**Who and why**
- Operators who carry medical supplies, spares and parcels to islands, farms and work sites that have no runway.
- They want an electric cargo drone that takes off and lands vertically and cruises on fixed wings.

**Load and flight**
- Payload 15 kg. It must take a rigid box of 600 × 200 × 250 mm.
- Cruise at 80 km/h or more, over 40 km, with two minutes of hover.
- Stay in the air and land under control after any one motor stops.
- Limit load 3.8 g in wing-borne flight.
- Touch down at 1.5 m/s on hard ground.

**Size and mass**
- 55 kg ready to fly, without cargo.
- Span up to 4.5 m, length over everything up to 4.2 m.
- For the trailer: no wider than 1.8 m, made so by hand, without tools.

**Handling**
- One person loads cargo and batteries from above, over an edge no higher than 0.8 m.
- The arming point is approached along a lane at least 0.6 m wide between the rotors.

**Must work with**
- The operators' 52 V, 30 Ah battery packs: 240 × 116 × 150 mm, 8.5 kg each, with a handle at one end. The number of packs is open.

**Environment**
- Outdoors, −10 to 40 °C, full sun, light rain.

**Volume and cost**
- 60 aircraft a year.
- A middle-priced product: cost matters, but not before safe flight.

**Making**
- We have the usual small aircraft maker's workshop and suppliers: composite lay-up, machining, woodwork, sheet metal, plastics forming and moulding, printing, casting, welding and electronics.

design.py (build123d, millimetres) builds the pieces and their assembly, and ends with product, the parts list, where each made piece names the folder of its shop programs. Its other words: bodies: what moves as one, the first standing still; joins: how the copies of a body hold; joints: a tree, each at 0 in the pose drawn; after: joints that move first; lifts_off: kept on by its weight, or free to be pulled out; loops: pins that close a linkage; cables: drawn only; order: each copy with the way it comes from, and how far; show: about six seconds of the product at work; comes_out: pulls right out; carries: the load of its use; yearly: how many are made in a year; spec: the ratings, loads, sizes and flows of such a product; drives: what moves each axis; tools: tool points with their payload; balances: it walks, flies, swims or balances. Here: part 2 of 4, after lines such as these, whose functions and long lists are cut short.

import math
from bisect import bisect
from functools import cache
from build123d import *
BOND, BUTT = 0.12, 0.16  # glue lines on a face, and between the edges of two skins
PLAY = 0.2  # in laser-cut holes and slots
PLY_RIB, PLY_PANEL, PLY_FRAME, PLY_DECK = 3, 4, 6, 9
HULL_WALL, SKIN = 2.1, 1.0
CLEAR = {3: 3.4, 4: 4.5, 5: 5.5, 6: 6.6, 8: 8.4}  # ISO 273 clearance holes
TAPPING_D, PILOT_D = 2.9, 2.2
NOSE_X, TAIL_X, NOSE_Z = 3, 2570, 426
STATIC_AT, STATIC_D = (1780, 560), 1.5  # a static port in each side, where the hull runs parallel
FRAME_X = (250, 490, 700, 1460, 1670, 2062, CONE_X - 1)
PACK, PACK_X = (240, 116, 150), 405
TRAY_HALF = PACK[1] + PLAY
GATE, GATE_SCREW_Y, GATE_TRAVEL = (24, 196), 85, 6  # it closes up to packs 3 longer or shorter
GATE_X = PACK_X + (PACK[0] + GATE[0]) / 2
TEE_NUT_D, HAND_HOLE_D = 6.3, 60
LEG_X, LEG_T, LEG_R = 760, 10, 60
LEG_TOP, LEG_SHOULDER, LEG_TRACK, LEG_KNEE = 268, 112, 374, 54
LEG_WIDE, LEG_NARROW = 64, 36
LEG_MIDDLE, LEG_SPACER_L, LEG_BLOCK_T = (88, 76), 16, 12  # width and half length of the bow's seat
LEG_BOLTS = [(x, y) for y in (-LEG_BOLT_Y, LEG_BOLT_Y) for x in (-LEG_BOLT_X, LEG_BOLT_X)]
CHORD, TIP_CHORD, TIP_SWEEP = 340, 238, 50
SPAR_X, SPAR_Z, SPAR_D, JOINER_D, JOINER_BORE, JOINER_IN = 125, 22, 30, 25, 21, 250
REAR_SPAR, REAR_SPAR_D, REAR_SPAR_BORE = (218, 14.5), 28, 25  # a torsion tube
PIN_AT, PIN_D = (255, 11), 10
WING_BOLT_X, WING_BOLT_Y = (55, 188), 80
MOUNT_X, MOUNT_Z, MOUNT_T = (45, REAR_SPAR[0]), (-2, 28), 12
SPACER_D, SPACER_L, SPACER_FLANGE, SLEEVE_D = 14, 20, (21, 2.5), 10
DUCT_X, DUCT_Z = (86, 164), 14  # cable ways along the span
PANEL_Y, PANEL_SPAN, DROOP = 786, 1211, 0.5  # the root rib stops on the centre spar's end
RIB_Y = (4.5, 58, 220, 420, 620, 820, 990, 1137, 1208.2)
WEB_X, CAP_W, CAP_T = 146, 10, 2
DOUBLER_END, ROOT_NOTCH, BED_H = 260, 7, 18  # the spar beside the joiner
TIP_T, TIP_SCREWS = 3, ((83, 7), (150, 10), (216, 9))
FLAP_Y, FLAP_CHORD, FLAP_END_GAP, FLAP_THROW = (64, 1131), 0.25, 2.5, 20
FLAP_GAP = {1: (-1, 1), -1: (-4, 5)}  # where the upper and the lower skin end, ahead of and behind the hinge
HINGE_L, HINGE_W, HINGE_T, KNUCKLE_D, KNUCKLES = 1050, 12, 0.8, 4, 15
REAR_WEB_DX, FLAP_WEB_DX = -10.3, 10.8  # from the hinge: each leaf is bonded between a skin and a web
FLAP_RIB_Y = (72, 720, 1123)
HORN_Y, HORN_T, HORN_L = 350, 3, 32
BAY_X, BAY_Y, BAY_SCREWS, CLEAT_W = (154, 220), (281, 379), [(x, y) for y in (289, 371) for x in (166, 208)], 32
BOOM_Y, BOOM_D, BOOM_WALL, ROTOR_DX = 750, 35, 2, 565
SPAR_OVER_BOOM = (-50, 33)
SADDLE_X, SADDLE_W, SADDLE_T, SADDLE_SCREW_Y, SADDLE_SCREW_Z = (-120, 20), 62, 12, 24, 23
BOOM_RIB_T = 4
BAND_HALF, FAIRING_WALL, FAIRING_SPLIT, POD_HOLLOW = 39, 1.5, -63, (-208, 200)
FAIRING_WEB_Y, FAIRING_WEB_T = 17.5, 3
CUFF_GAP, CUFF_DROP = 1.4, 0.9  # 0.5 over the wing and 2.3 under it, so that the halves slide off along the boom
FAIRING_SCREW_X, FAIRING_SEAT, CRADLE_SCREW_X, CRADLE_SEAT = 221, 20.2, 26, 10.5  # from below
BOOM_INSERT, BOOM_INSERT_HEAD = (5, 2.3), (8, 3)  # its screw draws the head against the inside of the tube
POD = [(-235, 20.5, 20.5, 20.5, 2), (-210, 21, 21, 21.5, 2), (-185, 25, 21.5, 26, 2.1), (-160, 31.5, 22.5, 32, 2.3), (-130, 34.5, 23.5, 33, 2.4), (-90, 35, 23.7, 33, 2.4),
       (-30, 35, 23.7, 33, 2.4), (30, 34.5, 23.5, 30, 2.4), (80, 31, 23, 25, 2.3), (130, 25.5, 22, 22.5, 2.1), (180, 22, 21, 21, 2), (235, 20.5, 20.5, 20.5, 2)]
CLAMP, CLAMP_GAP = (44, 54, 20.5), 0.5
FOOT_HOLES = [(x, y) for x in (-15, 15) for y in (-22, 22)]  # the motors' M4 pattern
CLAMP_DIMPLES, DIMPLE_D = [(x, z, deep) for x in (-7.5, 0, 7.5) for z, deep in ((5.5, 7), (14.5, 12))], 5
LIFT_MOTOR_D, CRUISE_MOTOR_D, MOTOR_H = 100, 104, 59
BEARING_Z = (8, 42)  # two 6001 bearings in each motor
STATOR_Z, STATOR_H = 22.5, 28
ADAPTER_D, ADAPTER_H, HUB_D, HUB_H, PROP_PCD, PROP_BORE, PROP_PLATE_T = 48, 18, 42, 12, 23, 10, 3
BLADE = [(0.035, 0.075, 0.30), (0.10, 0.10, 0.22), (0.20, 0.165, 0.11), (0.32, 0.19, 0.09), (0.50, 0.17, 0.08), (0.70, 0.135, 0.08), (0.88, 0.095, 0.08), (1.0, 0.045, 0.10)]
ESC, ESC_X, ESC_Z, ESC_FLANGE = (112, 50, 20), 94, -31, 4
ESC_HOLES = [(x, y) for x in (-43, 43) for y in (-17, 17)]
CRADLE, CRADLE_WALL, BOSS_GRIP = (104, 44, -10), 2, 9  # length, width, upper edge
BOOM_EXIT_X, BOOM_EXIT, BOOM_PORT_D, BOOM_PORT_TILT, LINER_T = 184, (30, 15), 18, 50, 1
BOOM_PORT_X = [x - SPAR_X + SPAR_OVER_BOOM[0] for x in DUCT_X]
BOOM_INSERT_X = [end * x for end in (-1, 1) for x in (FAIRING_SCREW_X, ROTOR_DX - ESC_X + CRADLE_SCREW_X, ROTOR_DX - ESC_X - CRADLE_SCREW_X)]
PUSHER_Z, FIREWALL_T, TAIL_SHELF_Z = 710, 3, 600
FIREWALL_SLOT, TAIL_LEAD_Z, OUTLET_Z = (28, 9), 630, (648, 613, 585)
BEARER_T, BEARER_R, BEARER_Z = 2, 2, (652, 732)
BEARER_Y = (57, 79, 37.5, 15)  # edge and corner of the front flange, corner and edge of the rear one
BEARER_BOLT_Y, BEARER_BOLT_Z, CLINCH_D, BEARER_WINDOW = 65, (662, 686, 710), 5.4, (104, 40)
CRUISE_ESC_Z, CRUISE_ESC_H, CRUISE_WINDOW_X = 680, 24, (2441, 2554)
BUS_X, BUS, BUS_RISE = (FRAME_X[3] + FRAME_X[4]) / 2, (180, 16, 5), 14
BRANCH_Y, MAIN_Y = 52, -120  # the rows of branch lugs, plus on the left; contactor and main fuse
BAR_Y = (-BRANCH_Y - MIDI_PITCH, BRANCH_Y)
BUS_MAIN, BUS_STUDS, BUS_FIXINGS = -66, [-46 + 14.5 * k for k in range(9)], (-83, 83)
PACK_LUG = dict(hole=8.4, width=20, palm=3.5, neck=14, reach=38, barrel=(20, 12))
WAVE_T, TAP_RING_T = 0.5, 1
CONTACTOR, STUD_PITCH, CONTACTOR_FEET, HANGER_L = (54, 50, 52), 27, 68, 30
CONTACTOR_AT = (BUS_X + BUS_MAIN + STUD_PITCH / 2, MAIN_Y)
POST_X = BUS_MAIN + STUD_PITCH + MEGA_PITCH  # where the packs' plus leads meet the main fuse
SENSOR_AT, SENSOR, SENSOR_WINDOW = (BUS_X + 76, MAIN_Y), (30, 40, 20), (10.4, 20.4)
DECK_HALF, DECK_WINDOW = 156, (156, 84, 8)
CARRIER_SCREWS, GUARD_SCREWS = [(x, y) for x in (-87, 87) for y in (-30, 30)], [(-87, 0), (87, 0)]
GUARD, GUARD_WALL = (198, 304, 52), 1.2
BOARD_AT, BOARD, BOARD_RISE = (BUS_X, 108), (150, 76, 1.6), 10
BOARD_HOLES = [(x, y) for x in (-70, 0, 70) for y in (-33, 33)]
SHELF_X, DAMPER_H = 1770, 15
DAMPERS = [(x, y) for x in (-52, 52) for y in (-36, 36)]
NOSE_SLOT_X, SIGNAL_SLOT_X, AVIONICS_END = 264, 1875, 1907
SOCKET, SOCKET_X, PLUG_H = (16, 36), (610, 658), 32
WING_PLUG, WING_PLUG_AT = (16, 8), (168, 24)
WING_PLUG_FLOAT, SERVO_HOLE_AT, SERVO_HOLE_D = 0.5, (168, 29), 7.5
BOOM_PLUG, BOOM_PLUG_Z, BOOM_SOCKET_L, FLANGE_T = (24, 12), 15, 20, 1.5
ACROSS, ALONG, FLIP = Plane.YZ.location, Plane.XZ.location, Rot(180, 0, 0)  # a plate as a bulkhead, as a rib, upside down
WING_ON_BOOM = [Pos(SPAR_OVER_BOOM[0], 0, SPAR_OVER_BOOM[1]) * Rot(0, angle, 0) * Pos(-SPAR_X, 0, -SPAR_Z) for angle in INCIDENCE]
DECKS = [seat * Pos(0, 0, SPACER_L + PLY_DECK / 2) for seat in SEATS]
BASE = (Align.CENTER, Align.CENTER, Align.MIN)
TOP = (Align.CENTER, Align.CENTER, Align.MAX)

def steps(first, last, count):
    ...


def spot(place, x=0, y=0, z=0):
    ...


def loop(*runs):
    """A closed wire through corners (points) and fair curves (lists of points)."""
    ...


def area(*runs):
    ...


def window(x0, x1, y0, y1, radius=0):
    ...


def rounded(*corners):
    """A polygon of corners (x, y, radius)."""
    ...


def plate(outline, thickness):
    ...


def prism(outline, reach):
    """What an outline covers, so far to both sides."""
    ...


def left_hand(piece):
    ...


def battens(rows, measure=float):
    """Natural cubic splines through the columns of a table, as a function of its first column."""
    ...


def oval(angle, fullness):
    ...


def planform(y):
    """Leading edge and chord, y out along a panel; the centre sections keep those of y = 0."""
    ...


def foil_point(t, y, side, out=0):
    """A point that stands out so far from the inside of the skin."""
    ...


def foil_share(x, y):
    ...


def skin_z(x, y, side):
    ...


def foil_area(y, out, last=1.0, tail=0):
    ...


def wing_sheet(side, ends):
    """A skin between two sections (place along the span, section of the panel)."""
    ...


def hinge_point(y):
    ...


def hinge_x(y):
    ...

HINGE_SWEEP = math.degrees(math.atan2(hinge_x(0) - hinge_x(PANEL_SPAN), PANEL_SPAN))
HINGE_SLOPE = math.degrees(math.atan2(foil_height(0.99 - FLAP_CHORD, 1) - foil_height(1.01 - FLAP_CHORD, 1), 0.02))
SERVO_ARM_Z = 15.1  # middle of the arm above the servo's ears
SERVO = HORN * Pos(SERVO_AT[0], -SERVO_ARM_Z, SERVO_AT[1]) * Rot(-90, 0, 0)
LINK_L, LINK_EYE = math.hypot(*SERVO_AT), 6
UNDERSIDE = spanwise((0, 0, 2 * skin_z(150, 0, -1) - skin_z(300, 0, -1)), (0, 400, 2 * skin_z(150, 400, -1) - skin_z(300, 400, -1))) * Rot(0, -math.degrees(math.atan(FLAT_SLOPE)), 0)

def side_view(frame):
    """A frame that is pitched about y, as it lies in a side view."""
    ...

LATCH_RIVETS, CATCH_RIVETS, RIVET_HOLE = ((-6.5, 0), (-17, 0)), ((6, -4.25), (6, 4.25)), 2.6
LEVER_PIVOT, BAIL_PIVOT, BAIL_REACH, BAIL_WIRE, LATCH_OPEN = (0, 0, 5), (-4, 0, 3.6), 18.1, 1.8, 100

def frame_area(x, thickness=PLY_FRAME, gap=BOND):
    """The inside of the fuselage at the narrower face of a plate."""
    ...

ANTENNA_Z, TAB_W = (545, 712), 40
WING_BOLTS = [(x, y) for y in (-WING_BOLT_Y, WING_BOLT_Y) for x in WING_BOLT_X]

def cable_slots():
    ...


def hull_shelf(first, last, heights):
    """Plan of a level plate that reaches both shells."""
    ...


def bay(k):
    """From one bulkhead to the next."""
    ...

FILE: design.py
def make_battery_tray():
    with BuildSketch() as tray:
        add(rounded((bay(0)[0], -TRAY_HALF, 30), (590, -TRAY_HALF, 30), (bay(1)[1], -90, 6), (bay(1)[1], 90, 6), (590, TRAY_HALF, 30), (bay(0)[0], TRAY_HALF, 30)))
        add([window(326, 496, -46, 46, 15), window(354, 452, 72, 104, 10), window(354, 452, -104, -72, 10)], mode=Mode.SUBTRACT)
        with Locations((GATE_X, -GATE_SCREW_Y), (GATE_X, GATE_SCREW_Y)):
            Circle(TEE_NUT_D / 2, mode=Mode.SUBTRACT)
        with Locations((NOSE_SLOT_X, 0)):
            SlotOverall(104, 12, rotation=90, mode=Mode.SUBTRACT)
        with Locations(*[(x, 0) for x in SOCKET_X]):
            Rectangle(SOCKET[1] + PLAY, SOCKET[0] + PLAY, mode=Mode.SUBTRACT)
        with Locations(*[(spot(DECKS[0], x, 0, 60).X, y) for x, y in WING_BOLTS]):  # a key reaches the wing bolts
            Circle(7, mode=Mode.SUBTRACT)
    return plate(tray.sketch, PLY_PANEL)


def make_pack_stop():
    return plate(window(-6, 6, -50, 50, 3), PLY_DECK)


def make_pack_gate():
    """Pushed up to the packs and held by two thumb screws; without it they slide out aft by their handles."""
    with BuildSketch() as gate:
        RectangleRounded(*GATE, 4)
        with GridLocations(0, 2 * GATE_SCREW_Y, 1, 2):
            SlotCenterToCenter(GATE_TRAVEL, PLY_FRAME, mode=Mode.SUBTRACT)
    return plate(gate.sketch, PLY_FRAME)


def shifted(origin, pattern):
    return [(origin[0] + x, origin[1] + y) for x, y in pattern]


CONTACTOR_HOLES = [(end * CONTACTOR_FEET / 2, 0) for end in (-1, 1)]
POWER_SCREWS, HANGERS = shifted((BUS_X, 0), CARRIER_SCREWS), shifted(CONTACTOR_AT, CONTACTOR_HOLES)


def make_power_deck():
    with BuildSketch() as deck:
        add(window(*bay(3), -DECK_HALF, DECK_HALF, 12))
        with Locations((BUS_X, 0)):
            RectangleRounded(*DECK_WINDOW, mode=Mode.SUBTRACT)
        with Locations(BOARD_AT):  # air for the board
            RectangleRounded(124, 46, 10, mode=Mode.SUBTRACT)
        with Locations(CONTACTOR_AT):
            RectangleRounded(CONTACTOR[0] + 1, CONTACTOR[1] + 1, CONTACTOR[1] / 2 - 3.5, mode=Mode.SUBTRACT)
        with Locations(SENSOR_AT):
            RectangleRounded(SENSOR_WINDOW[0] + 4, SENSOR_WINDOW[1] + 2, 3, mode=Mode.SUBTRACT)
        with Locations(*HANGERS):
            Circle(CLEAR[5] / 2, mode=Mode.SUBTRACT)
        with Locations(*POWER_SCREWS, *shifted(BOARD_AT, BOARD_HOLES)):
            Circle(CLEAR[3] / 2, mode=Mode.SUBTRACT)
    return plate(deck.sketch, PLY_PANEL)


def make_avionics_deck():
    with BuildSketch() as deck:
        add(window(bay(4)[0], AVIONICS_END, -108, 108, 12))
        add(window(SIGNAL_SLOT_X - 12, SIGNAL_SLOT_X + 12, -50, 50, 8), mode=Mode.SUBTRACT)
        add(window(SHELF_X - 38, SHELF_X + 38, -48, 48, 10), mode=Mode.SUBTRACT)
        with Locations(*shifted((SHELF_X, 0), DAMPERS)):
            Circle(CLEAR[4] / 2, mode=Mode.SUBTRACT)
    return plate(deck.sketch, PLY_PANEL)


def make_autopilot_shelf():
    with BuildSketch() as shelf:
        RectangleRounded(124, 92, 10)
        with Locations(*DAMPERS):
            Circle(CLEAR[4] / 2, mode=Mode.SUBTRACT)
    return plate(shelf.sketch, PLY_PANEL)


def make_antenna_shelf():
    with BuildSketch() as shelf:
        add(rounded((-PLY_FRAME / 2, -38, 0), (-PLY_FRAME / 2, 38, 0), (-82, 38, 25), (-82, -38, 25)))
        Rectangle(PLY_FRAME, TAB_W)
    return plate(shelf.sketch, PLY_FRAME)


def make_tail_shelf():
    """Braces the firewall sideways."""
    first, last = FRAME_X[6] + PLY_FRAME / 2, TAIL_X - FIREWALL_T
    with BuildSketch() as shelf:
        add(hull_shelf(first, last, lambda x: [TAIL_SHELF_Z - PLY_FRAME / 2]))
        add(window(first - PLY_FRAME, TAIL_X, -TAB_W / 2, TAB_W / 2))
        add(rounded((first + 16, -62, 8), (last - 48, -34, 8), (last - 48, 34, 8), (first + 16, 62, 8)), mode=Mode.SUBTRACT)
    return plate(shelf.sketch, PLY_FRAME)


def make_firewall():
    with BuildSketch() as wall:
        add(frame_area(TAIL_X - FIREWALL_T / 2, FIREWALL_T))
        with Locations(*[(y, PUSHER_Z + z) for z, y in FOOT_HOLES]):
            Circle(CLEAR[4] / 2, mode=Mode.SUBTRACT)
        with Locations((0, PUSHER_Z)):
            Circle(15, mode=Mode.SUBTRACT)
        with Locations((0, TAIL_SHELF_Z)):
            Rectangle(TAB_W + PLAY, PLY_FRAME + PLAY, mode=Mode.SUBTRACT)
        with Locations(*[(0, z) for z in (TAIL_LEAD_Z, *OUTLET_Z)]):  # the phase leads' way, and outlets for cooling air
            SlotOverall(*FIREWALL_SLOT, mode=Mode.SUBTRACT)
    return plate(wall.sketch, FIREWALL_T)


def bearer_line():
    """Corners of the right motor bearer's middle line, in plan."""
    front, rear = FRAME_X[6] + (PLY_FRAME + BEARER_T) / 2, TAIL_X - FIREWALL_T - BEARER_T / 2
    return [Vector(x, y) for x, y in zip((front, front, rear, rear), BEARER_Y)]


def bearer_face(z=CRUISE_ESC_Z):
    """A frame amid the right bearer's outer face: x aft, z outward."""
    front, rear = bearer_line()[1:3]
    return Plane((front + rear) / 2 + Vector(0, 0, z), x_dir=rear - front, z_dir=Vector(0, 0, 1).cross(rear - front)).location * Pos(0, 0, BEARER_T / 2)


def make_motor_bearer(side):
    """A channel from the motor's own screws to the last bulkhead; the right one carries the controller. Peak thrust and torque put 400 N on a bolt."""
    corners, middle = bearer_line(), sum(BEARER_Z) / 2
    with BuildPart() as bearer:
        with BuildLine() as path:
            FilletPolyline(*corners, radius=BEARER_R + BEARER_T / 2)
        with BuildSketch(Plane.XZ.offset(-corners[0].Y)):
            with Locations((corners[0].X, middle)):
                Rectangle(BEARER_T, BEARER_Z[1] - BEARER_Z[0])
        sweep(path=path.wire())
        with Locations(*[Pos(corners[0].X, BEARER_BOLT_Y, z) * ACROSS for z in BEARER_BOLT_Z]):
            Hole(CLINCH_D / 2, BEARER_T)
        with Locations(*[Pos(corners[-1].X, y, PUSHER_Z + z) * ACROSS for z, y in FOOT_HOLES if y > 0]):
            Hole(CLEAR[4] / 2, BEARER_T)
        if side > 0:
            with Locations(*[bearer_face() * Pos(*hole) for hole in ESC_HOLES]):
                Hole(PILOT_D / 2, 2 * BEARER_T)
        else:
            with BuildSketch(Plane(bearer_face(middle))):
                SlotOverall(*BEARER_WINDOW)
            extrude(amount=2 * BEARER_T, both=True, mode=Mode.SUBTRACT)
    return bearer.part if side > 0 else left_hand(bearer.part)


def leg_line():
    """Corners of the bow's middle line, foot to foot."""
    right = [(LEG_SHOULDER, LEG_TOP - LEG_T / 2), (LEG_TRACK, LEG_KNEE), (LEG_TRACK, 0.4)]
    return [(-y, z) for y, z in right[::-1]] + right


def make_leg_bow():
    """Each leg springs at 23 N/mm and yields at 1880 N, six times its standing load: 150 J in all, a loaded touchdown at 2.2 m/s."""
    shoulder, knee = [Vector(0, y, z) for y, z in leg_line()[3:5]]
    down = (knee - shoulder).normalized()
    slope, radius = math.atan2(-down.Z, down.Y), LEG_R + LEG_T / 2
    start = shoulder + down * (radius * math.tan(slope / 2))
    straight = (knee - start).length - radius * math.tan(math.pi / 4 - slope / 2)
    with BuildPart() as bow:
        with BuildLine(Plane.YZ) as middle:
            FilletPolyline((0, shoulder.Z), *leg_line()[3:], radius=radius)
        with BuildSketch(Plane.XZ):
            with Locations((0, shoulder.Z)):
                Rectangle(LEG_WIDE, LEG_T)
        sweep(path=middle.wire())
        with BuildSketch(Plane(start, x_dir=(1, 0, 0), z_dir=Vector(1, 0, 0).cross(down))):  # the leg tapers between its bends
            for side in (-1, 1):
                add(area((side * LEG_WIDE / 2, 0), (side * LEG_NARROW / 2, straight), (side * LEG_NARROW / 2, straight + 100), (side * LEG_WIDE, straight + 100), (side * LEG_WIDE, 0)))
        extrude(amount=80, both=True, mode=Mode.SUBTRACT)
        with BuildSketch(Plane.XY.offset(LEG_TOP)):  # the seat is wider by more than its holes
            seat = [(LEG_MIDDLE[0] / 2, 0), (LEG_MIDDLE[0] / 2, LEG_MIDDLE[1]), (LEG_WIDE / 2, shoulder.Y - radius * math.tan(slope / 2))]
            add(area(*seat, *[(-x, y) for x, y in seat[::-1]]))
        extrude(amount=-LEG_T)
        fillet(bow.edges().filter_by(Axis.Y).group_by(Axis.Z)[0], 4)
        mirror(about=Plane.XZ)
        with Locations(*[(x, y, LEG_TOP) for x, y in LEG_BOLTS]):
            Hole(CLEAR[6] / 2, 2 * LEG_T)
    return bow.part


def make_spacer():
    with BuildPart() as spacer:
        Cylinder(LEG_BLOCK_T / 2, LEG_SPACER_L, align=BASE)
        chamfer(spacer.edges().filter_by(GeomType.CIRCLE), 0.5)
        Hole(CLEAR[6] / 2)
    return spacer.part


def make_wing_spacer():
    """The deck lies on its flange; its sleeve passes through, so that the bolt clamps metal only."""
    with BuildPart() as spacer:
        Cylinder(SPACER_D / 2, SPACER_L, align=BASE)
        with Locations((0, 0, SPACER_L)):
            Cylinder(SPACER_FLANGE[0] / 2, SPACER_FLANGE[1], align=TOP)
            Cylinder(SLEEVE_D / 2, PLY_DECK, align=BASE)
        rims = spacer.edges().filter_by(GeomType.CIRCLE).sort_by(Axis.Z)
        chamfer([rims[0], rims[-1]], 0.3)
        Hole(CLEAR[6] / 2)
    return spacer.part


# ================================================================ Centre wings

CENTRE_HALF = BOOM_Y - SADDLE_W / 2 - PLAY
CENTRE_ENDS, PANEL_ENDS = [(-BOOM_Y, 0), (BOOM_Y, 0)], [(y, y) for y in (-10, PANEL_SPAN + 10)]  # the skins are formed longer, and trimmed


def centre_plan(holed):
    with BuildSketch() as plan:
        add(window(-5, CHORD - 0.5, -CENTRE_HALF, CENTRE_HALF))
        if holed:  # inside the fuselage
            add(cable_slots(), mode=Mode.SUBTRACT)
            with Locations(*WING_BOLTS):
                Circle(SPACER_D / 2 + 0.5, mode=Mode.SUBTRACT)
    return plan.face()


def trimmed(sheet, plan):
    with BuildPart() as skin:
        add(sheet)
        add(prism(Face(plan.outer_wire()), 60), mode=Mode.INTERSECT)
        for hole in plan.inner_wires():
            add(prism(Face(hole), 60), mode=Mode.SUBTRACT)
    return skin.part


def make_centre_skin(side, holed):
    return trimmed(wing_sheet(side, CENTRE_ENDS), centre_plan(holed))


def spar_holes(play):
    return [Pos(SPAR_X, SPAR_Z) * Face(Wire.make_circle((SPAR_D + play) / 2)), Pos(*REAR_SPAR) * Face(Wire.make_circle((REAR_SPAR_D + play) / 2))]


def ducts():
    return [window(x - 15, x + 15, DUCT_Z - 11, DUCT_Z + 10, 6) for x in DUCT_X]


def make_centre_rib():
    with BuildSketch() as rib:
        add(foil_area(0, -BOND, 0.95))
        add(spar_holes(PLAY) + ducts(), mode=Mode.SUBTRACT)
        with Locations((42, 10)):
            SlotOverall(42, 22, mode=Mode.SUBTRACT)
        with Locations((260, 9.5)):
            SlotOverall(40, 11, mode=Mode.SUBTRACT)
    return plate(rib.sketch, PLY_RIB)


def wing_mount_outline():
    with BuildSketch() as outline:
        add(window(*MOUNT_X, *MOUNT_Z, 3))
        with Locations((SPAR_X, SPAR_Z)):
            Circle(SPAR_D / 2 + 4)
        with Locations(REAR_SPAR):
            Circle(REAR_SPAR_D / 2 + 3.2)
        fillet([v for v in outline.vertices() if round(v.Y, 2) in MOUNT_Z and v.X > DUCT_X[0]], 6)
        add(spar_holes(0.1) + ducts(), mode=Mode.SUBTRACT)
    return outline.face()


def make_wing_mount():
    with BuildPart() as mount:
        extrude(wing_mount_outline(), amount=MOUNT_T / 2, both=True)
        with Locations(*[Pos(x, 0) * ALONG for x in WING_BOLT_X]):
            Hole(3)  # M6
    return mount.part


def saddle_screws(wing):
    """Where the saddles meet the ribs: the booms lie level whatever the wing's incidence."""
    return [(p.X, p.Z) for p in (spot(WING_ON_BOOM[wing].inverse(), x, 0, SADDLE_SCREW_Z) for x in SADDLE_X)]


def make_boom_rib(wing):
    with BuildSketch() as rib:
        add(foil_area(0, -BOND, 0.95))
        add(spar_holes(PLAY), mode=Mode.SUBTRACT)
        with Locations(*[(x, BOOM_PLUG_Z) for x in DUCT_X]):
            Rectangle(BOOM_PLUG[0] + PLAY, BOOM_PLUG[1] + PLAY, mode=Mode.SUBTRACT)
        with Locations(SERVO_HOLE_AT):
            Circle(SERVO_HOLE_D / 2, mode=Mode.SUBTRACT)
        with Locations(*saddle_screws(wing)):
            Circle(CLEAR[5] / 2, mode=Mode.SUBTRACT)
        with Locations((29, 8), (257, 10)):
            SlotOverall(28, 12, mode=Mode.SUBTRACT)
    return plate(rib.sketch, BOOM_RIB_T)


def make_end_rib(wing):
    with BuildSketch() as rib:
        add(foil_area(0, SKIN, 0.97))
        add(spar_holes(PLAY)[:1] + ducts()[:1], mode=Mode.SUBTRACT)
        with Locations(*saddle_screws(wing)):
            Circle(CLEAR[5] / 2, mode=Mode.SUBTRACT)
        with Locations(PIN_AT):
            Circle(PIN_D / 2 + 0.1, mode=Mode.SUBTRACT)
        with Locations(WING_PLUG_AT):
            Rectangle(WING_PLUG[0] + PLAY, WING_PLUG[1] + PLAY, mode=Mode.SUBTRACT)
        with Locations((29, 8), (DUCT_X[1], 7), (223, 13)):
            SlotOverall(28, 14, mode=Mode.SUBTRACT)
    return plate(rib.sketch, BOOM_RIB_T)


SADDLE_FOOT, CAP_EAR = 57, 6


def saddle_outline():
    half, foot = SADDLE_W / 2, SADDLE_FOOT / 2
    with BuildSketch() as outline:
        Polygon((-foot, CLAMP_GAP), (foot, CLAMP_GAP), (half, 14), (half, 29), (-half, 29), (-half, 14), align=None)
        Circle(BOOM_D / 2, mode=Mode.SUBTRACT)
        chamfer([v for v in outline.vertices() if abs(v.X) < BOOM_D / 2], 0.8)  # lead-in
    return outline.face()


def make_boom_saddle():
    with BuildPart() as saddle:
        extrude(saddle_outline(), amount=SADDLE_T / 2, both=True)
        for side in (-1, 1):
            with Locations(Pos(side * SADDLE_SCREW_Y, CLAMP_GAP) * ALONG):
                Hole(2, 12)  # M4
                Hole(1.65, 14)
            with Locations(Pos(side * SADDLE_W / 2, SADDLE_SCREW_Z) * Rot(0, side * 90, 0)):
                Hole(2.5, 10)  # M5
                Hole(2.1, 12)
    return saddle.part


def saddle_cap_outline():
    with BuildSketch() as outline:
        Circle(BOOM_D / 2 + 2.5)
        Rectangle(SADDLE_FOOT, 2 * CAP_EAR)
        fillet([v for v in outline.vertices() if abs(v.X) < SADDLE_SCREW_Y], 2.6)
        Circle(BOOM_D / 2, mode=Mode.SUBTRACT)
        add(window(-40, 40, -CLAMP_GAP, 40), mode=Mode.SUBTRACT)
    return outline.face()


def make_saddle_cap():
    with BuildPart() as cap:
        extrude(saddle_cap_outline(), amount=SADDLE_T / 2, both=True)
        with Locations(*[Pos(side * SADDLE_SCREW_Y, 0) * ALONG for side in (-1, 1)]):
            Hole(CLEAR[4] / 2)
        with Locations(ALONG):
            Hole(1.55)  # for the pin that keeps the boom from turning
    return cap.part


def pod(first, last, wall=0):
    sections, row = [], battens(POD)
    for x in steps(first, last, 24):
        half, depth, height, fullness = row(x)
        points = [oval(angle, fullness) for angle in steps(-90, 270, 16)[:-1]]
        points = [Vector(x, (half - wall) * y, ((height + depth) / 2 - wall) * z + (height - depth) / 2 * z * z) for y, z in points]
        sections.append(Wire([Edge.make_spline(points, periodic=True, parameters=list(range(17)))]))
    return Solid.make_loft(sections)


@cache
def fairing(wing):
    """A cuff round the end of the centre wing that runs out into a sleeve on the boom."""
    section, spar = WING_ON_BOOM[wing] * ALONG * Pos(0, -CUFF_DROP), SPAR_OVER_BOOM[0]
    with BuildSketch() as web:  # ties the cuff's roof to the sleeve, arches over saddles and leads, and is cut through at the spar
        add(side_view(WING_ON_BOOM[wing]) * Pos(0, -CUFF_DROP) * foil_area(0, SKIN + CUFF_GAP + FAIRING_WALL / 2, tail=1.3))
        add([window(SADDLE_X[0] - 9, SADDLE_X[1] + 9, -20, 36, 4), window(spar, SADDLE_X[1] - 12, 0, 42, 4), window(spar - SPAR_D / 2 - 2, spar + SPAR_D / 2 + 2, 0, 70)], mode=Mode.SUBTRACT)
    with BuildPart() as whole:
        add(pod(POD[0][0], POD[-1][0]))
        extrude(section * foil_area(0, SKIN + CUFF_GAP + FAIRING_WALL, tail=2), amount=BAND_HALF, both=True)
        add(pod(*POD_HOLLOW, FAIRING_WALL), mode=Mode.SUBTRACT)
        extrude(section * foil_area(0, SKIN + CUFF_GAP, tail=0.6), amount=BAND_HALF + 1, both=True, mode=Mode.SUBTRACT)
        for side in (-1, 1):
            extrude(Pos(0, side * FAIRING_WEB_Y, 0) * ALONG * web.sketch, amount=FAIRING_WEB_T / 2, both=True)
        Cylinder(BOOM_D / 2 + 2 * PLAY, 600, rotation=(0, 90, 0), mode=Mode.SUBTRACT)
        with Locations(WING_ON_BOOM[wing] * Pos(SPAR_X, 0, SPAR_Z)):
            Cylinder(LOCK["collar"] / 2 + 1, 40, align=BASE, mode=Mode.SUBTRACT)
        with Locations((-FAIRING_SCREW_X, 0, -FAIRING_SEAT), (FAIRING_SCREW_X, 0, -FAIRING_SEAT)):  # one screw holds each half
            Hole(CLEAR[3] / 2, 5)
            Cylinder(3.5, 5, align=TOP, mode=Mode.SUBTRACT)
    return whole.part


def make_fairing(wing, end):
    """The nose (-1) or the tail (1)."""
    with BuildPart() as half:
        add(fairing(wing))
        split(bisect_by=Plane.YZ.offset(FAIRING_SPLIT + end * 0.05), keep=Keep.TOP if end > 0 else Keep.BOTTOM)
    return half.part


LOCK = dict(thread=5, shank=20, collar=9, collar_h=12, neck=5, knob=14, knob_z=22, top=28)


def make_lock_screw():
    """The knob on each wing: it passes through spar and joiner into the joiner's plug."""
    c = LOCK
    with BuildPart() as screw:
        Cylinder(c["thread"] / 2, c["shank"], align=TOP)
        Cylinder(c["collar"] / 2, c["collar_h"], align=BASE)
        Cylinder(c["neck"] / 2, c["top"], align=BASE)
        with Locations((0, 0, c["knob_z"])):
            Cylinder(c["knob"] / 2, c["top"] - c["knob_z"], align=BASE)
        rims = screw.edges().filter_by(GeomType.CIRCLE).sort_by(Axis.Z)
        chamfer([rims[0], rims[-1]], 0.6)
    return screw.part


PLUG_L, PLUG_KEY_X, PIN_L, PIN_BORE = 20, 6.3, 78, 7


def make_joiner_plug():
    with BuildPart() as plug:
        Cylinder(JOINER_BORE / 2 - 0.05, PLUG_L)
        chamfer(plug.edges().filter_by(GeomType.CIRCLE), 0.5)
        with Locations(ALONG):
            Hole(LOCK["thread"] / 2)  # M5
        with GridLocations(2 * PLUG_KEY_X, 0, 2, 1):  # M3, for the rods that push, pull and turn it until the lock screw enters; it is bonded so
            Hole(1.5)
    return plug.part


def make_incidence_pin():
    with BuildPart() as pin:
        Cylinder(PIN_D / 2, PIN_L, align=BASE)
        chamfer(pin.edges().filter_by(GeomType.CIRCLE), 1)
        Hole(PIN_BORE / 2)
    return pin.part


# ================================================================ Outer panels (the right one; the left is its mirror image)

def trailing_x(y):
    return sum(planform(y)) - 0.5


def panel_plan(side):
    ahead = FLAP_GAP[side][0]
    inner, outer = FLAP_Y
    with BuildSketch() as plan:
        add(rounded((-5, 0, 0), (trailing_x(0), 0, 0), (trailing_x(inner), inner, 0), (hinge_x(inner) + ahead, inner, 3), (hinge_x(outer) + ahead, outer, 3),
                    (trailing_x(outer), outer, 0), (trailing_x(PANEL_SPAN), PANEL_SPAN, 0), (-5, PANEL_SPAN, 0)))
        if side < 0:  # the servo bay
            add(window(*BAY_X, *BAY_Y, 6), mode=Mode.SUBTRACT)
    return plan.face()


def flap_plan(side):
    behind = FLAP_GAP[side][1]
    inner, outer = FLAP_Y[0] + FLAP_END_GAP, FLAP_Y[1] - FLAP_END_GAP
    with BuildSketch() as plan:
        add(area((hinge_x(inner) + behind, inner), (trailing_x(inner), inner), (trailing_x(outer), outer), (hinge_x(outer) + behind, outer)))
        if side < 0:  # the horn's way
            add(window(hinge_x(HORN_Y) - 10, hinge_x(HORN_Y) + 42, HORN_Y - 3.5, HORN_Y + 4, 3), mode=Mode.SUBTRACT)
    return plan.face()


def make_panel_skin(side):
    return trimmed(wing_sheet(side, PANEL_ENDS), panel_plan(side))


def make_flap_skin(side):
    return trimmed(wing_sheet(side, PANEL_ENDS), flap_plan(side))


def cap_z(y, side):
    """The inner face of a spar cap, which runs straight from root to tip."""
    root, tip = [side * min(side * skin_z(WEB_X + d, end, side) for d in (-CAP_W / 2, CAP_W / 2)) for end in (0, PANEL_SPAN)]
    return root + (tip - root) * y / PANEL_SPAN - side * (CAP_T + BOND / 2)


def lap_z(y):
    return (cap_z(y, 1) + cap_z(y, -1)) / 2


def halving_z(y):
    """Where a rib and the web halve into each other; beside the joiner the web is hardly notched."""
    return cap_z(y, 1) - ROOT_NOTCH if y < DOUBLER_END else lap_z(y)


def in_panel(point, y):
    """Where a line along the centre wing passes a rib of the drooping panel."""
    return point[0], point[1] + y * math.tan(math.radians(DROOP))


def rib_thickness(k):
    """The first and the third rib hold the joiner's ends, the last the tip's screws."""
    return {0: PLY_DECK, 2: PLY_FRAME, len(RIB_Y) - 1: PLY_FRAME}.get(k, PLY_RIB)


def make_panel_rib(k):
    y, thick, tip = RIB_Y[k], rib_thickness(k), len(RIB_Y) - 1
    narrow = y + thick / 2
    last = foil_share(hinge_x(narrow) + REAR_WEB_DX - PLY_RIB / 2 - 0.05, narrow) if FLAP_Y[0] < y < FLAP_Y[1] else 0.94
    with BuildSketch() as rib:
        add(foil_area(narrow, -0.15, last))
        if 0 < k < tip:
            add(window(WEB_X - PLY_PANEL / 2 - 0.1, WEB_X + PLY_PANEL * (1.5 if y < DOUBLER_END else 0.5) + 0.1, -20, halving_z(y)), mode=Mode.SUBTRACT)
            for side in (-1, 1):
                add(window(WEB_X - CAP_W / 2 - 0.1, WEB_X + CAP_W / 2 + 0.1, cap_z(y, side) - side * 0.1, side * 60), mode=Mode.SUBTRACT)
            with Locations((88 if k < 3 else 110, lap_z(y) - 2), (178, lap_z(y) - 1)):
                SlotOverall(34, 1.0 * lap_z(y), mode=Mode.SUBTRACT)
        if y < JOINER_IN:
            with Locations(in_panel((SPAR_X, SPAR_Z), y)):
                Circle(JOINER_D / 2 + 0.05, mode=Mode.SUBTRACT)
        if k < 2:
            with Locations(in_panel(PIN_AT, y)):
                Circle(PIN_D / 2 + 0.1, mode=Mode.SUBTRACT)
        if k == 0:
            with Locations(*saddle_screws(0)):  # room for the saddle screws' heads
                Circle(6.5, mode=Mode.SUBTRACT)
            add([window(70, 102, 1, 30, 9), window(210, 241, 4, 22, 8), window(18, 41, 0, 16, 7)], mode=Mode.SUBTRACT)
            with Locations(WING_PLUG_AT):
                Rectangle(WING_PLUG[0] + PLAY, WING_PLUG[1] + PLAY, mode=Mode.SUBTRACT)
        if k == tip:
            with Locations(*TIP_SCREWS):
                Circle(PILOT_D / 2, mode=Mode.SUBTRACT)
    return plate(rib.sketch, thick)


WEB_Y = RIB_Y[0] + PLY_DECK / 2 + 0.1, RIB_Y[-1] - PLY_FRAME / 2 - 0.1

def web_outline(last):
    ends = WEB_Y[0], last
    with BuildSketch() as web:
        add(area(*[(y, cap_z(y, -1)) for y in ends], *[(y, cap_z(y, 1)) for y in ends[::-1]]))
        for k, y in enumerate(RIB_Y[1:-1], 1):
            add(window(y - rib_thickness(k) / 2 - 0.1, y + rib_thickness(k) / 2 + 0.1, halving_z(y), 60), mode=Mode.SUBTRACT)
    return web.face()


def make_main_web():
    with BuildSketch() as web:
        add(web_outline(WEB_Y[1]))
        for inner, outer in zip(RIB_Y[3:-2], RIB_Y[4:-1]):
            for y in steps(inner, outer, 5)[1:-1]:
                with Locations((y, lap_z(y))):
                    Circle(round(cap_z(y, 1) - lap_z(y)) - 7, mode=Mode.SUBTRACT)
    return plate(web.sketch, PLY_PANEL)


def make_web_doubler():
    return plate(web_outline(DOUBLER_END), PLY_PANEL)


def rib_bay(k):
    return RIB_Y[k] + rib_thickness(k) / 2 + 0.5, RIB_Y[k + 1] - rib_thickness(k + 1) / 2 - 0.5


def make_joiner_bed(k):
    """Fills the room between joiner and web from one rib to the next: at 3.8 g its glue lines carry 2 MPa, the doubled web 4.3."""
    first, last = rib_bay(k)
    with BuildPart() as bed:
        with BuildSketch(Plane.XZ):
            add(window(0, WEB_X - SPAR_X - PLY_PANEL / 2 - 0.1, -BED_H / 2, BED_H / 2))
            Circle(JOINER_D / 2 + 0.05, mode=Mode.SUBTRACT)
        extrude(amount=(last - first) / 2, both=True)
    return bed.part


def swept_frame(offset):
    """An upright plate along the hinge, so far behind it."""
    return Pos(hinge_x(0) + offset, 0, 0) * Rot(0, 0, HINGE_SWEEP) * ACROSS


def swept_web(offset, first, last):
    """It stands on the lower skin and reaches up to a leaf of the hinge."""
    stretch, slope, face = 1 / math.cos(math.radians(HINGE_SWEEP)), math.radians(HINGE_SLOPE), offset + PLY_RIB / 2
    leaf = (KNUCKLE_D / 2 - HINGE_T) / math.cos(slope) - face * math.tan(slope)
    lower = [(y * stretch, skin_z(hinge_x(y) + face, y, -1) + 0.1) for y in (first, last)]
    return plate(area(*lower, *[(y * stretch, hinge_point(y).Z + leaf - 0.05) for y in (last, first)]), PLY_RIB)


def make_rear_web():
    return swept_web(REAR_WEB_DX, RIB_Y[1] + PLY_RIB / 2 + 0.1, RIB_Y[-2] - PLY_RIB / 2 - 0.1)


def make_flap_web():
    return swept_web(FLAP_WEB_DX, FLAP_Y[0] + 3, FLAP_Y[1] - 3)


def flap_section(y):
    """The inside of the flap behind its web: the upper curve, then the two lower corners."""
    first = foil_share(hinge_x(y - PLY_RIB / 2) + FLAP_WEB_DX + PLY_RIB / 2 + 0.1, y)
    return [foil_point(t, y, 1, -0.15) for t in steps(first, 0.96, 4)], foil_point(0.96, y, -1, -0.15), foil_point(first, y, -1, -0.15)


def make_flap_rib(k):
    return plate(area(*flap_section(FLAP_RIB_Y[k])), PLY_RIB)


def make_flap_horn():
    """A rib of the flap with an ear below it, drawn about the hinge."""
    upper, tail, heel = flap_section(HORN_Y)
    axis = Vector(hinge_x(HORN_Y), hinge_point(HORN_Y).Z)
    upper, tail, heel = [p - axis for p in upper], tail - axis, heel - axis
    with BuildSketch() as horn:
        add(area(upper, tail, heel + (tail - heel) * 0.4, (20, -HORN_L - 1), (0, -HORN_L - 4.5), (0, 4.5 - HORN_L), (heel.X, heel.Y - 2)))
        with Locations((0, -HORN_L)):
            Circle(4.5)
            Circle(1.5, mode=Mode.SUBTRACT)  # M3
    return plate(horn.sketch, HORN_T)


def make_tip_plate():
    with BuildSketch() as tip:
        add(foil_area(PANEL_SPAN, SKIN, 0.99))
        with Locations(*TIP_SCREWS):
            Circle(CLEAR[3] / 2, mode=Mode.SUBTRACT)
    return plate(tip.sketch, TIP_T)


SERVO_HOLES = [(x, y) for x in (-14.65, 34.85) for y in (-5, 5)]  # the standard servo's 49.5 x 10 pattern
COVER_T = 2


def make_servo_cover():
    """Closes the bay from below and carries the servo on two posts."""
    with BuildPart() as cover:
        with BuildSketch(Plane(SERVO)):
            add([window(-18.6, -10.5, -9.5, 30), window(30.7, 38.8, -9.5, 30)])
            with Locations(*SERVO_HOLES):
                Circle(PILOT_D / 2, mode=Mode.SUBTRACT)
        extrude(amount=-9)
        split(bisect_by=Plane(UNDERSIDE).offset(-COVER_T / 2))
        with BuildSketch(Plane(UNDERSIDE)):
            add(window(BAY_X[0] + 0.5, BAY_X[1] - 0.5, BAY_Y[0] + 0.5, BAY_Y[1] - 0.5, 5.5))
            add(window(BAY_X[0] + 4, BAY_X[0] + 38, HORN_Y - 5, HORN_Y + 2, 3), mode=Mode.SUBTRACT)
            with Locations(*BAY_SCREWS):
                Circle(CLEAR[3] / 2, mode=Mode.SUBTRACT)
        extrude(amount=-COVER_T)
    return cover.part


def make_servo_cleat():
    with BuildSketch() as cleat:
        RectangleRounded(BAY_X[1] - BAY_X[0], CLEAT_W, 2)
        with Locations(*shifted((-sum(BAY_X) / 2, -BAY_Y[0]), BAY_SCREWS[:2])):
            Circle(PILOT_D / 2, mode=Mode.SUBTRACT)
    return plate(cleat.sketch, PLY_FRAME)


# ================================================================ Lift units

def motor_clamp_outline():
    half = CLAMP[1] / 2
    with BuildSketch() as outline:
        add(rounded((-half, CLAMP_GAP, 0), (half, CLAMP_GAP, 0), (half, CLAMP[2], 1), (-half, CLAMP[2], 1)))
        Circle(BOOM_D / 2, mode=Mode.SUBTRACT)
    return outline.face()


def clamp_dimples():
    return [(Pos(side * CLAMP[1] / 2, z, x) * Rot(0, side * 90, 0), deep) for side in (-1, 1) for x, z, deep in CLAMP_DIMPLES]


def make_motor_clamp():
    """Two of these grip the boom; the motor's own four screws draw them shut."""
    with BuildPart() as clamp:
        extrude(motor_clamp_outline(), amount=CLAMP[0] / 2, both=True)
        with Locations(*[Pos(y, 0, x) * ALONG for x, y in FOOT_HOLES]):
            Hole(CLEAR[4] / 2)
        for place, deep in clamp_dimples():
            with Locations(place):
                Hole(DIMPLE_D / 2, deep)
        with Locations(ALONG):
            Hole(1.55)  # for the pin that clocks it on the boom
    return clamp.part


ADAPTER_WAIST, ADAPTER_PILOT, SHAFT_D, SHAFT_NOSE = (36, 6, 12), 8, 12, 3  # waist: diameter, from, to


def make_prop_adapter():
    with BuildPart() as adapter:
        Cylinder(ADAPTER_D / 2, ADAPTER_H, align=BASE)
        Cylinder(PROP_BORE / 2 - 0.025, ADAPTER_H + ADAPTER_PILOT, align=BASE)
        chamfer([e for e in adapter.edges().filter_by(GeomType.CIRCLE) if e.radius > PROP_BORE or e.center().Z > ADAPTER_H + 1], 0.5)
        with BuildSketch(Plane.XZ):
            add(window(ADAPTER_WAIST[0] / 2, ADAPTER_D, *ADAPTER_WAIST[1:]))
        revolve(axis=Axis.Z, mode=Mode.SUBTRACT)
        Cylinder(SHAFT_D / 2, SHAFT_NOSE + 1, align=BASE, mode=Mode.SUBTRACT)
        with PolarLocations(PROP_PCD / 2, 4, 45):
            Hole(CLEAR[4] / 2)
    return adapter.part


def make_prop_plate():
    with BuildSketch() as disc:
        Circle(18)
        Circle(3, mode=Mode.SUBTRACT)
        with PolarLocations(PROP_PCD / 2, 4, 45):
            Circle(CLEAR[4] / 2, mode=Mode.SUBTRACT)
    return plate(disc.sketch, PROP_PLATE_T)


def cradle_body(wall=0):
    length, width, edge = CRADLE
    with BuildPart() as body:
        with BuildSketch():
            RectangleRounded(length - 2 * wall, width - 2 * wall, 4 - wall)
        extrude(amount=edge - ESC_Z - wall, taper=1)
        with Locations((0, 0, -ESC_Z)):
            Cylinder(BOOM_D / 2 + 0.1 + wall, length + 2, rotation=(0, 90, 0), mode=Mode.SUBTRACT)
    return body.part


def cradle_pins():
    """The cavity's pins core each boss from above, and steady the thin pins that meet them."""
    return [Pos(x, y, BOSS_GRIP) * Cone(1.9, 2.1, CRADLE[2] - ESC_Z - BOSS_GRIP + 1, align=BASE) for x, y in ESC_HOLES]


def make_controller_cradle():
    """A moulding that is screwed under the boom; the speed controller is screwed to its four bosses."""
    pins = cradle_pins()
    with BuildPart() as cradle:
        add(cradle_body())
        add(cradle_body(CRADLE_WALL), mode=Mode.SUBTRACT)
        with Locations(*ESC_HOLES):
            Cone(3.2, 3.5, CRADLE[2] - ESC_Z - 1.5, align=BASE)
            Cone(1.2, 1.1, BOSS_GRIP, align=BASE, mode=Mode.SUBTRACT)
        add(pins, mode=Mode.SUBTRACT)
        with Locations((-CRADLE_SCREW_X, 0, CRADLE_SEAT), (CRADLE_SCREW_X, 0, CRADLE_SEAT)):
            Cone(4, 4.2, CRADLE_WALL, align=BASE)
            Cone(CLEAR[3] / 2 + 0.1, CLEAR[3] / 2, 2 * CRADLE_WALL, align=BASE, mode=Mode.SUBTRACT)
    return cradle.part


# ================================================================ Power bus

FOOT_T = 4  # the feet of bus carrier and contactor


def make_bus_bar(reach=0):
    """Its M8 pad lies so far to the side: the plus bar reaches over to the contactor's stud."""
    half = PACK_LUG["width"] / 2
    with BuildSketch() as bar:
        RectangleRounded(BUS[0], BUS[1], 3)
        add(window(BUS_MAIN - half, BUS_MAIN + half, -reach - half, half, 1.5))
        with Locations((BUS_MAIN, -reach)):
            Circle(CLEAR[8] / 2, mode=Mode.SUBTRACT)
        with Locations(*[(x, 0) for x in BUS_STUDS]):
            Circle(2.5, mode=Mode.SUBTRACT)  # M5
        with Locations(*[(x, 0) for x in BUS_FIXINGS]):
            Circle(CLEAR[3] / 2, mode=Mode.SUBTRACT)
    return plate(bar.sketch, BUS[2])


# thread, places of the inserts' upper faces: the fused outputs and the guard's posts; the packs' plus and minus
CARRIER_INSERTS = {5: [(x, -BRANCH_Y, BUS_RISE + BUS[2]) for x in BUS_STUDS] + [(x, y, GUARD[2] - GUARD_WALL) for x, y in GUARD_SCREWS],
                   8: [(POST_X, MAIN_Y, BUS_RISE), (BUS_MAIN, BAR_Y[1], BUS_RISE)]}


def make_bus_carrier():
    """Every contact is clamped metal to metal; the carrier only keeps them apart."""
    with BuildPart() as carrier:
        with BuildSketch():
            add([window(-93, 93, BAR_Y[0] - 7, BAR_Y[1] + 9, 4), window(POST_X - 9, POST_X + 9, MAIN_Y - 9, BAR_Y[0], 4)])
            RectangleRounded(*DECK_WINDOW, mode=Mode.SUBTRACT)
            add(window(-76, 76, BAR_Y[0] + 7, -BRANCH_Y - 7, 4), mode=Mode.SUBTRACT)
            with Locations(*CARRIER_SCREWS):
                Circle(CLEAR[3] / 2, mode=Mode.SUBTRACT)
        extrude(amount=FOOT_T)
        for xs, bore, deep in ((BUS_STUDS, 6.4, BUS_RISE - FOOT_T), (BUS_FIXINGS, PILOT_D, BUS_RISE)):
            with Locations(*[(x, y, BUS_RISE) for x in xs for y in BAR_Y]):
                Cylinder(4.8, BUS_RISE, align=TOP)
                Hole(bore / 2, deep)
        for d, places in CARRIER_INSERTS.items():
            for place in places:
                with Locations(place):
                    Cylinder(d + 0.5, place[2], align=TOP)
                    Hole((d + 1) / 2, place[2])
    return carrier.part


def make_power_guard():
    """Covers all bare live metal and the board; the thin leads leave through a notch at the rear."""
    length, width, height = GUARD
    with BuildPart() as guard:
        with BuildSketch():
            RectangleRounded(length, width, 8)
        extrude(amount=height)
        fillet(guard.edges().group_by(Axis.Z)[-1], 4)
        offset(amount=-GUARD_WALL, openings=guard.faces().sort_by(Axis.Z)[0])
        with Locations(*GUARD_SCREWS):
            Hole(CLEAR[5] / 2)
        with BuildSketch(Plane.YZ.offset(length / 2)):
            add(window(BOARD_AT[1] - 18, BOARD_AT[1] + 18, -10, height - 6, 3))
        extrude(amount=2 * GUARD_WALL, both=True, mode=Mode.SUBTRACT)
    return guard.part


def make_power_board():
    with BuildPart() as board:
        with BuildSketch():
            Rectangle(BOARD[0], BOARD[1])
            with Locations(*BOARD_HOLES):
                Circle(1.6, mode=Mode.SUBTRACT)
        extrude(amount=BOARD[2])
    return board.part


# ================================================================ Bought parts

def make_tube(d, bore, length, lock_holes=()):
    with BuildPart() as tube:
        Cylinder(d / 2, length)
        Hole(bore / 2)
        chamfer(tube.edges().filter_by(GeomType.CIRCLE), (d - bore) / 6)  # lead-ins
        for z in lock_holes:
            with Locations(Pos(0, 0, z) * Rot(-90, 0, 0)):
                Cylinder(CLEAR[LOCK["thread"]] / 2, d, align=BASE, mode=Mode.SUBTRACT)
    return tube.part


def make_boom():
    with BuildPart() as boom:
        with BuildSketch(Plane.YZ):
            Circle(BOOM_D / 2)
            Circle(BOOM_D / 2 - BOOM_WALL, mode=Mode.SUBTRACT)
        extrude(amount=ROTOR_DX + CLAMP[0] / 2, both=True)
        with Locations(*[Pos(x, 0) * Rot(BOOM_PORT_TILT, 0, 0) for x in BOOM_PORT_X]):  # the leads come in from the wing
            Cylinder(BOOM_PORT_D / 2, BOOM_D, align=BASE, mode=Mode.SUBTRACT)
        with BuildSketch():  # and leave beside the controllers
            with GridLocations(2 * (ROTOR_DX - BOOM_EXIT_X), 0, 2, 1):
                SlotOverall(*BOOM_EXIT)
            with Locations(*[(x, 0) for x in SADDLE_X]):
                Circle(1.55)
            with Locations(*[(x, 0) for x in BOOM_INSERT_X]):
                Circle(BOOM_INSERT[0] / 2 + 0.05)
        extrude(amount=-BOOM_D, mode=Mode.SUBTRACT)
        with GridLocations(2 * ROTOR_DX, 0, 2, 1):  # for the clamps' pins
            Cylinder(1.55, BOOM_D, align=BASE, mode=Mode.SUBTRACT)
    return boom.part


def make_liner(opening, wall=None):
    """Grommet strip round a cable's opening in a plate, or else in a boom; its lips are left off."""
    with BuildPart() as liner:
        with BuildSketch():
            add(Face(opening.outer_wire().offset_2d(-0.05)))
            add(Face(opening.outer_wire().offset_2d(-LINER_T)), mode=Mode.SUBTRACT)
        if wall:
            extrude(amount=wall / 2 + LINER_T / 2, both=True)
        else:
            extrude(amount=BOOM_D)
            Cylinder(BOOM_D / 2 - 0.05, 2 * BOOM_D, rotation=(0, 90, 0), mode=Mode.INTERSECT)
            Cylinder(BOOM_D / 2 - BOOM_WALL - LINER_T / 2, 2 * BOOM_D, rotation=(0, 90, 0), mode=Mode.SUBTRACT)
    return liner.part


def make_boom_plug():
    with BuildPart() as plug:
        Cylinder(BOOM_D / 2, 3, align=BASE)
        fillet(plug.edges().sort_by(Axis.Z)[-1], 2)
        Cylinder(BOOM_D / 2 - BOOM_WALL, 10, align=TOP)
        Cylinder(BOOM_D / 2 - BOOM_WALL - 1.5, 10, align=TOP, mode=Mode.SUBTRACT)
    return plug.part


def make_spar_cap():
    return plate(Face.make_rect(CAP_W, WEB_Y[1] - WEB_Y[0]), CAP_T)


def make_motor_base(d):
    with BuildPart() as base:
        with BuildSketch(Plane.XZ):
            Polygon((14, 0), (33, 0), (d / 2 - 4, 16), (d / 2 - 4, 20), (17, 20), (17, 50), (14, 50), (14, BEARING_Z[1]), (12, BEARING_Z[1]), (12, BEARING_Z[0] + 8), (14, BEARING_Z[0] + 8), align=None)
        revolve(axis=Axis.Z)
        with Locations(*FOOT_HOLES):
            Cylinder(2, 11, align=BASE, mode=Mode.SUBTRACT)
    return base.part


def make_motor_winding(d):
    with BuildPart() as winding:
        with BuildSketch(Plane.XY.offset(STATOR_Z)):
            Circle(d / 2 - 6)
            Circle(17, mode=Mode.SUBTRACT)
            with PolarLocations(d / 2 - 10, 12):
                Rectangle(14, 2.5, mode=Mode.SUBTRACT)
        extrude(amount=STATOR_H)
    return winding.part


def make_motor_bell(d):
    """Magnet ring, spoked top and shaft, with a shoulder and a collar against the bearings."""
    rim, shaft = d / 2, SHAFT_D / 2 - 0.025
    with BuildPart() as bell:
        with BuildSketch(Plane.XZ):
            Polygon((0, 4), (8, 4), (8, 7.95), (shaft, 7.95), (shaft, 50.05), (8, 50.05), (8, 51), (16, 51), (18, 53), (rim - 5, 53), (rim - 5, 22), (rim - 1, 22), (rim, 23), (rim, MOTOR_H - 3),
                    (rim - 3, MOTOR_H - 1), (ADAPTER_D / 2, MOTOR_H), (shaft, MOTOR_H), (shaft, MOTOR_H + SHAFT_NOSE), (0, MOTOR_H + SHAFT_NOSE), align=None)
        revolve(axis=Axis.Z)
        with BuildSketch(Plane.XY.offset(50.5)):
            with PolarLocations(PROP_PCD / 2, 4, 45):
                Circle(2)
            with PolarLocations(rim / 2 + 10, 6):  # cooling windows
                SlotOverall(rim / 2, rim - 34, rotation=90)
        extrude(amount=10, mode=Mode.SUBTRACT)
    return bell.part


def make_motor_bearing():
    with BuildPart() as bearing:  # 6001, 12 x 28 x 8
        Cylinder(14, 8, align=BASE)
        Hole(SHAFT_D / 2)
        with BuildSketch(Plane.XZ):
            add([window(8.5, 12, 0, 0.5), window(8.5, 12, 7.5, 8)])
        revolve(axis=Axis.Z, mode=Mode.SUBTRACT)
    return bearing.part


def make_propeller(diameter, pitch, thrust=1):
    """Turning anticlockwise about z, it pulls toward +z (thrust 1) or pushes toward -z."""
    sections = []
    for share, width, thick in BLADE:
        radius, chord = share * diameter / 2, width * diameter / 2
        twist = min(math.degrees(math.atan(pitch / (2 * math.pi * radius))), 110 * share)
        upper, lower = [[((0.45 - t) * chord, thrust * (depth * thick * chord * math.sqrt(t) * (1 - t) + edge * t)) for t in (u * u for u in steps(0, 1, 6))] for depth, edge in ((1.7, 0.3), (-0.9, -0.3))]
        sections.append(Pos(radius, 0, HUB_H / 2) * Rot(thrust * twist, 0, 0) * ACROSS * loop(upper, lower[::-1]))
    blade = Solid.make_loft(sections)
    with BuildPart() as propeller:
        Cylinder(HUB_D / 2, HUB_H, align=BASE)
        with PolarLocations(0, 2):
            add(blade)
        with Locations((0, 0, -5), (0, 0, HUB_H + 5)):
            Cylinder(ADAPTER_D / 2 + 1, 10, mode=Mode.SUBTRACT)
        Hole(PROP_BORE / 2)
        with PolarLocations(PROP_PCD / 2, 4, 45):
            Hole(CLEAR[4] / 2)
    return propeller.part


def make_speed_controller(height=ESC[2]):
    """Its flat back lies on z = 0; the fins stand in the propeller's stream."""
    length, width = ESC[:2]
    with BuildPart() as esc:
        Box(length, width, height, align=TOP)
        chamfer(esc.edges().filter_by(Axis.Y).group_by(Axis.Z)[0], 8)
        with BuildSketch(Plane.XY.offset(-ESC_FLANGE)):
            with GridLocations(length - 14, width - 8, 2, 2):
                RectangleRounded(22, 17, 3)
        extrude(amount=-height, mode=Mode.SUBTRACT)
        with BuildSketch(Plane.XY.offset(-height)):
            with GridLocations(0, 6, 1, 7):
                Rectangle(length - 44, 3)
        extrude(amount=height - 15, mode=Mode.SUBTRACT)
        with Locations(*ESC_HOLES):
            Hole(CLEAR[3] / 2)
    return esc.part


def make_hinge_leaf(way):
    """One half of a piano hinge: the wing's (-1) holds the wire, the flap's (1) turns on it."""
    radius, pitch = KNUCKLE_D / 2, HINGE_L / KNUCKLES
    with BuildPart() as leaf:
        extrude(ALONG * window(way * (radius + 0.6), way * HINGE_W, radius - HINGE_T, radius), amount=HINGE_L / 2, both=True)
        for k in range(way > 0, KNUCKLES, 2):
            with BuildSketch(Plane.XZ.offset((k + 0.5) * pitch - HINGE_L / 2)):
                Circle(radius)
                add(window(0, way * (radius + 1), radius - HINGE_T, radius))
            extrude(amount=pitch / 2 - 0.1, both=True)
        Cylinder(1 if way < 0 else 1.04, HINGE_L - 1, rotation=(90, 0, 0), mode=Mode.ADD if way < 0 else Mode.SUBTRACT)
    return leaf.part


def make_servo_case():
    """Standard size: the ears' underside on z = 0, the output on the z axis."""
    with BuildPart() as case:
        extrude(Pos(0, 0, -26.7) * window(-10.1, 30.3, -10, 10, 1), amount=36.7)
        extrude(window(-17.15, 37.35, -10, 10, 1.6), amount=2.5)
        Cylinder(6.5, 11.6, align=BASE)
        with Locations(*SERVO_HOLES):
            Hole(CLEAR[3] / 2)
        with Locations((0, 0, 11.6)):
            Hole(3, 8)
    return case.part


def make_servo_arm():
    """The splined output with its aluminium arm."""
    with BuildPart() as arm:
        with BuildSketch(Plane.XY.offset(SERVO_ARM_Z)):
            Circle(5.5)
            with Locations((HORN_L / 2, 0)):
                SlotCenterToCenter(HORN_L, 8)
            with Locations((HORN_L, 0)):
                Circle(1.5, mode=Mode.SUBTRACT)
        extrude(amount=HORN_T / 2, both=True)
        with Locations((0, 0, 3.7)):
            Cylinder(2.95, 14.4, align=BASE)
    return arm.part


BALL_D = 6.35


def make_link_ball():
    with BuildPart() as ball:
        Sphere(BALL_D / 2)
        Cylinder(2.2, LINK_EYE)
        Hole(1.54)
    return ball.part


def make_ball_link():
    with BuildPart() as link:
        Cylinder(4.5, LINK_EYE - 2)
        with Locations(Pos(3, 0, 0) * Rot(0, 90, 0)):
            Cone(1.8, 2.5, 5, align=BASE)
            with Locations((0, 0, 5)):
                Cylinder(2.5, 12, align=BASE)
            with Locations((0, 0, 7)):
                Cylinder(1.5, 10, align=BASE, mode=Mode.SUBTRACT)
        Sphere(BALL_D / 2 + 0.03, mode=Mode.SUBTRACT)
    return link.part


def make_latch_base():
    with BuildPart() as base:
        with BuildSketch(Plane.XZ):
            with Locations((0, LEVER_PIVOT[2])):
                Circle(2.7)
            add([window(-2.7, 2.7, 0, LEVER_PIVOT[2]), window(-21, 0, 0, 0.8)])
        extrude(amount=3.75, both=True)
        with Locations((0, 0, 0.8)):
            Box(8, 5.9, 10, align=BASE, mode=Mode.SUBTRACT)
        with Locations(LEVER_PIVOT):
            Cylinder(1, 10.8, rotation=(90, 0, 0))
        with Locations(*LATCH_RIVETS):
            Hole(1.35)
    return base.part


def make_latch_lever():
    with BuildPart() as lever:
        with BuildSketch(Plane.XZ):
            with Locations((0, LEVER_PIVOT[2])):
                Circle(3.8)
            Polygon((0, 8.8), (-21, 8.8), (-25, 10.4), (-25, 9.6), (-21, 8), (-18, 7.2), (-4.6, 1.8), (0, 1.3), align=None)
        extrude(amount=4.7, both=True)
        with BuildSketch(Plane.XZ):
            add([window(-30, 5, 0, 8), window(0, 5, 0, 12)])
        extrude(amount=3.9, both=True, mode=Mode.SUBTRACT)
        with Locations(Pos(LEVER_PIVOT) * ALONG):
            Hole(1.05)
        with Locations(Pos(BAIL_PIVOT) * ALONG):
            Hole(BAIL_WIRE / 2 + 0.05)
    return lever.part


def make_latch_bail():
    with BuildPart() as bail:
        with BuildLine() as wire:
            FilletPolyline((0, -3.9), (0, -6.6), (BAIL_REACH, -6.6), (BAIL_REACH, 6.6), (0, 6.6), (0, 3.9), radius=1.5)
        with BuildSketch(Plane.XZ.offset(3.9)):
            Circle(BAIL_WIRE / 2)
        sweep(path=wire.wire())
    return bail.part


def make_latch_catch():
    with BuildPart() as catch:
        extrude(window(0.2, 9.5, -7.5, 7.5, 1.2), amount=0.8)
        with BuildSketch(Plane.XZ):
            Polygon((1, 0), (1, 0.8), (0, 0.8), (0, 4.6), (1.2, 6), (0.6, 6.5), (-0.8, 4.9), (-0.8, 0), align=None)
        extrude(amount=3.75, both=True)
        with Locations(*CATCH_RIVETS):
            Hole(1.35)
    return catch.part


def make_case(length, width, height):
    """The housing of a bought electronic unit or battery, standing on z = 0."""
    with BuildPart() as case:
        Box(length, width, height, align=BASE)
        fillet(case.edges().filter_by(Axis.Z), min(length, width) / 10)
    return case.part


def make_battery_pack():
    with BuildPart() as pack:
        add(make_case(*PACK))
        with BuildSketch(Plane.XY.offset(PACK[2] - 26)):  # the handle
            with Locations((PACK[0] / 2, 0)):
                RectangleRounded(68, 92, 12)
                RectangleRounded(52, 78, 6, mode=Mode.SUBTRACT)
        extrude(amount=14)
    return pack.part


def make_static_port():
    with BuildPart() as port:
        Cylinder(10, 1.5, align=BASE)
        Cylinder(1.6, 10, align=BASE)
        Hole(STATIC_D / 2)
    return port.part


def make_autopilot():
    with BuildPart() as pilot:
        add(make_case(88, 56, 17))
        with Locations((0, 0, 17)):
            add(make_case(38, 38, 16))  # the heated, damped inertial cube
    return pilot.part


def make_antenna():
    with BuildPart() as puck:
        Cylinder(30, 16, align=BASE)
        fillet(puck.edges().sort_by(Axis.Z)[-1], 6)
    return puck.part


def make_rangefinder():
    with BuildPart() as ranger:
        add(make_case(44, 36, 22))
        Cylinder(9, 12, align=TOP)
    return ranger.part


def make_arming_switch():
    with BuildPart() as switch:
        Cylinder(11, 2, align=BASE)
        Cylinder(7, 4, align=BASE)
        Cylinder(9.5, 32, align=TOP)
    return switch.part


def make_cable_lug(hole, width, palm, neck, reach, barrel):
    """A tubular crimp lug: the palm lies on z = 0, the barrel points along x."""
    with BuildPart() as lug:
        with BuildSketch():
            Circle(width / 2)
            add(window(0, neck + 3, -width / 2, width / 2))
            Circle(hole / 2, mode=Mode.SUBTRACT)
        extrude(amount=palm)
        with BuildSketch(Plane.YZ.offset(neck)):
            add(window(-barrel[0] / 2, barrel[0] / 2, 0, barrel[1], barrel[1] / 2 - 0.25))
        extrude(amount=reach - neck)
    return lug.part


def make_fuse(pitch, bolt, tab, body):
    """A bolt-down fuse: its tabs lie on z = 0, its first hole at the origin."""
    with BuildPart() as fuse:
        with BuildSketch():
            with Locations((pitch / 2, 0)):
                RectangleRounded(pitch + 2 * bolt + 1, 2 * bolt + 1, 2)
            with Locations((0, 0), (pitch, 0)):
                Circle(CLEAR[bolt] / 2, mode=Mode.SUBTRACT)
        extrude(amount=tab)
        with Locations((pitch / 2, 0, tab / 2)):
            Box(*body)
    return fuse.part


def make_tap_fuse():
    """A blade fuse in a holder that sits on an M8 bolt by its own ring."""
    with BuildPart() as holder:
        with BuildSketch():
            add(window(-8.5, 8.5, -14, 8.5, 4))
            Circle(CLEAR[8] / 2, mode=Mode.SUBTRACT)
        extrude(amount=TAP_RING_T)
        with Locations((0, -19, -6)):
            add(make_case(26, 14, 24))
    return holder.part


def make_contactor():
    """A sealed can on two feet, with two M8 studs on copper pads."""
    length, width, height = CONTACTOR
    with BuildPart() as contactor:
        with BuildSketch():
            SlotCenterToCenter(CONTACTOR_FEET, 13)
            with Locations(*CONTACTOR_HOLES):
                Circle(CLEAR[5] / 2, mode=Mode.SUBTRACT)
        extrude(amount=FOOT_T)
        with BuildSketch():
            RectangleRounded(length, width, width / 2 - 4)
        extrude(amount=height - 5)
        with GridLocations(STUD_PITCH, 0, 2, 1):
            Cylinder(8.5, height, align=BASE)
            Cylinder(4, height + 16, align=BASE)
    return contactor.part


def make_current_sensor():
    with BuildPart() as sensor:
        add(make_case(*SENSOR))
        Box(*SENSOR_WINDOW, 3 * SENSOR[2], mode=Mode.SUBTRACT)
    return sensor.part


def make_connector(width, height, length):
    """Its mating face lies on z = 0, its body below."""
    with BuildPart() as connector:
        Box(height, width, length, align=TOP)
        chamfer(connector.edges().filter_by(Axis.Z).group_by(Axis.X)[-1], height / 4)  # the key
    return connector.part
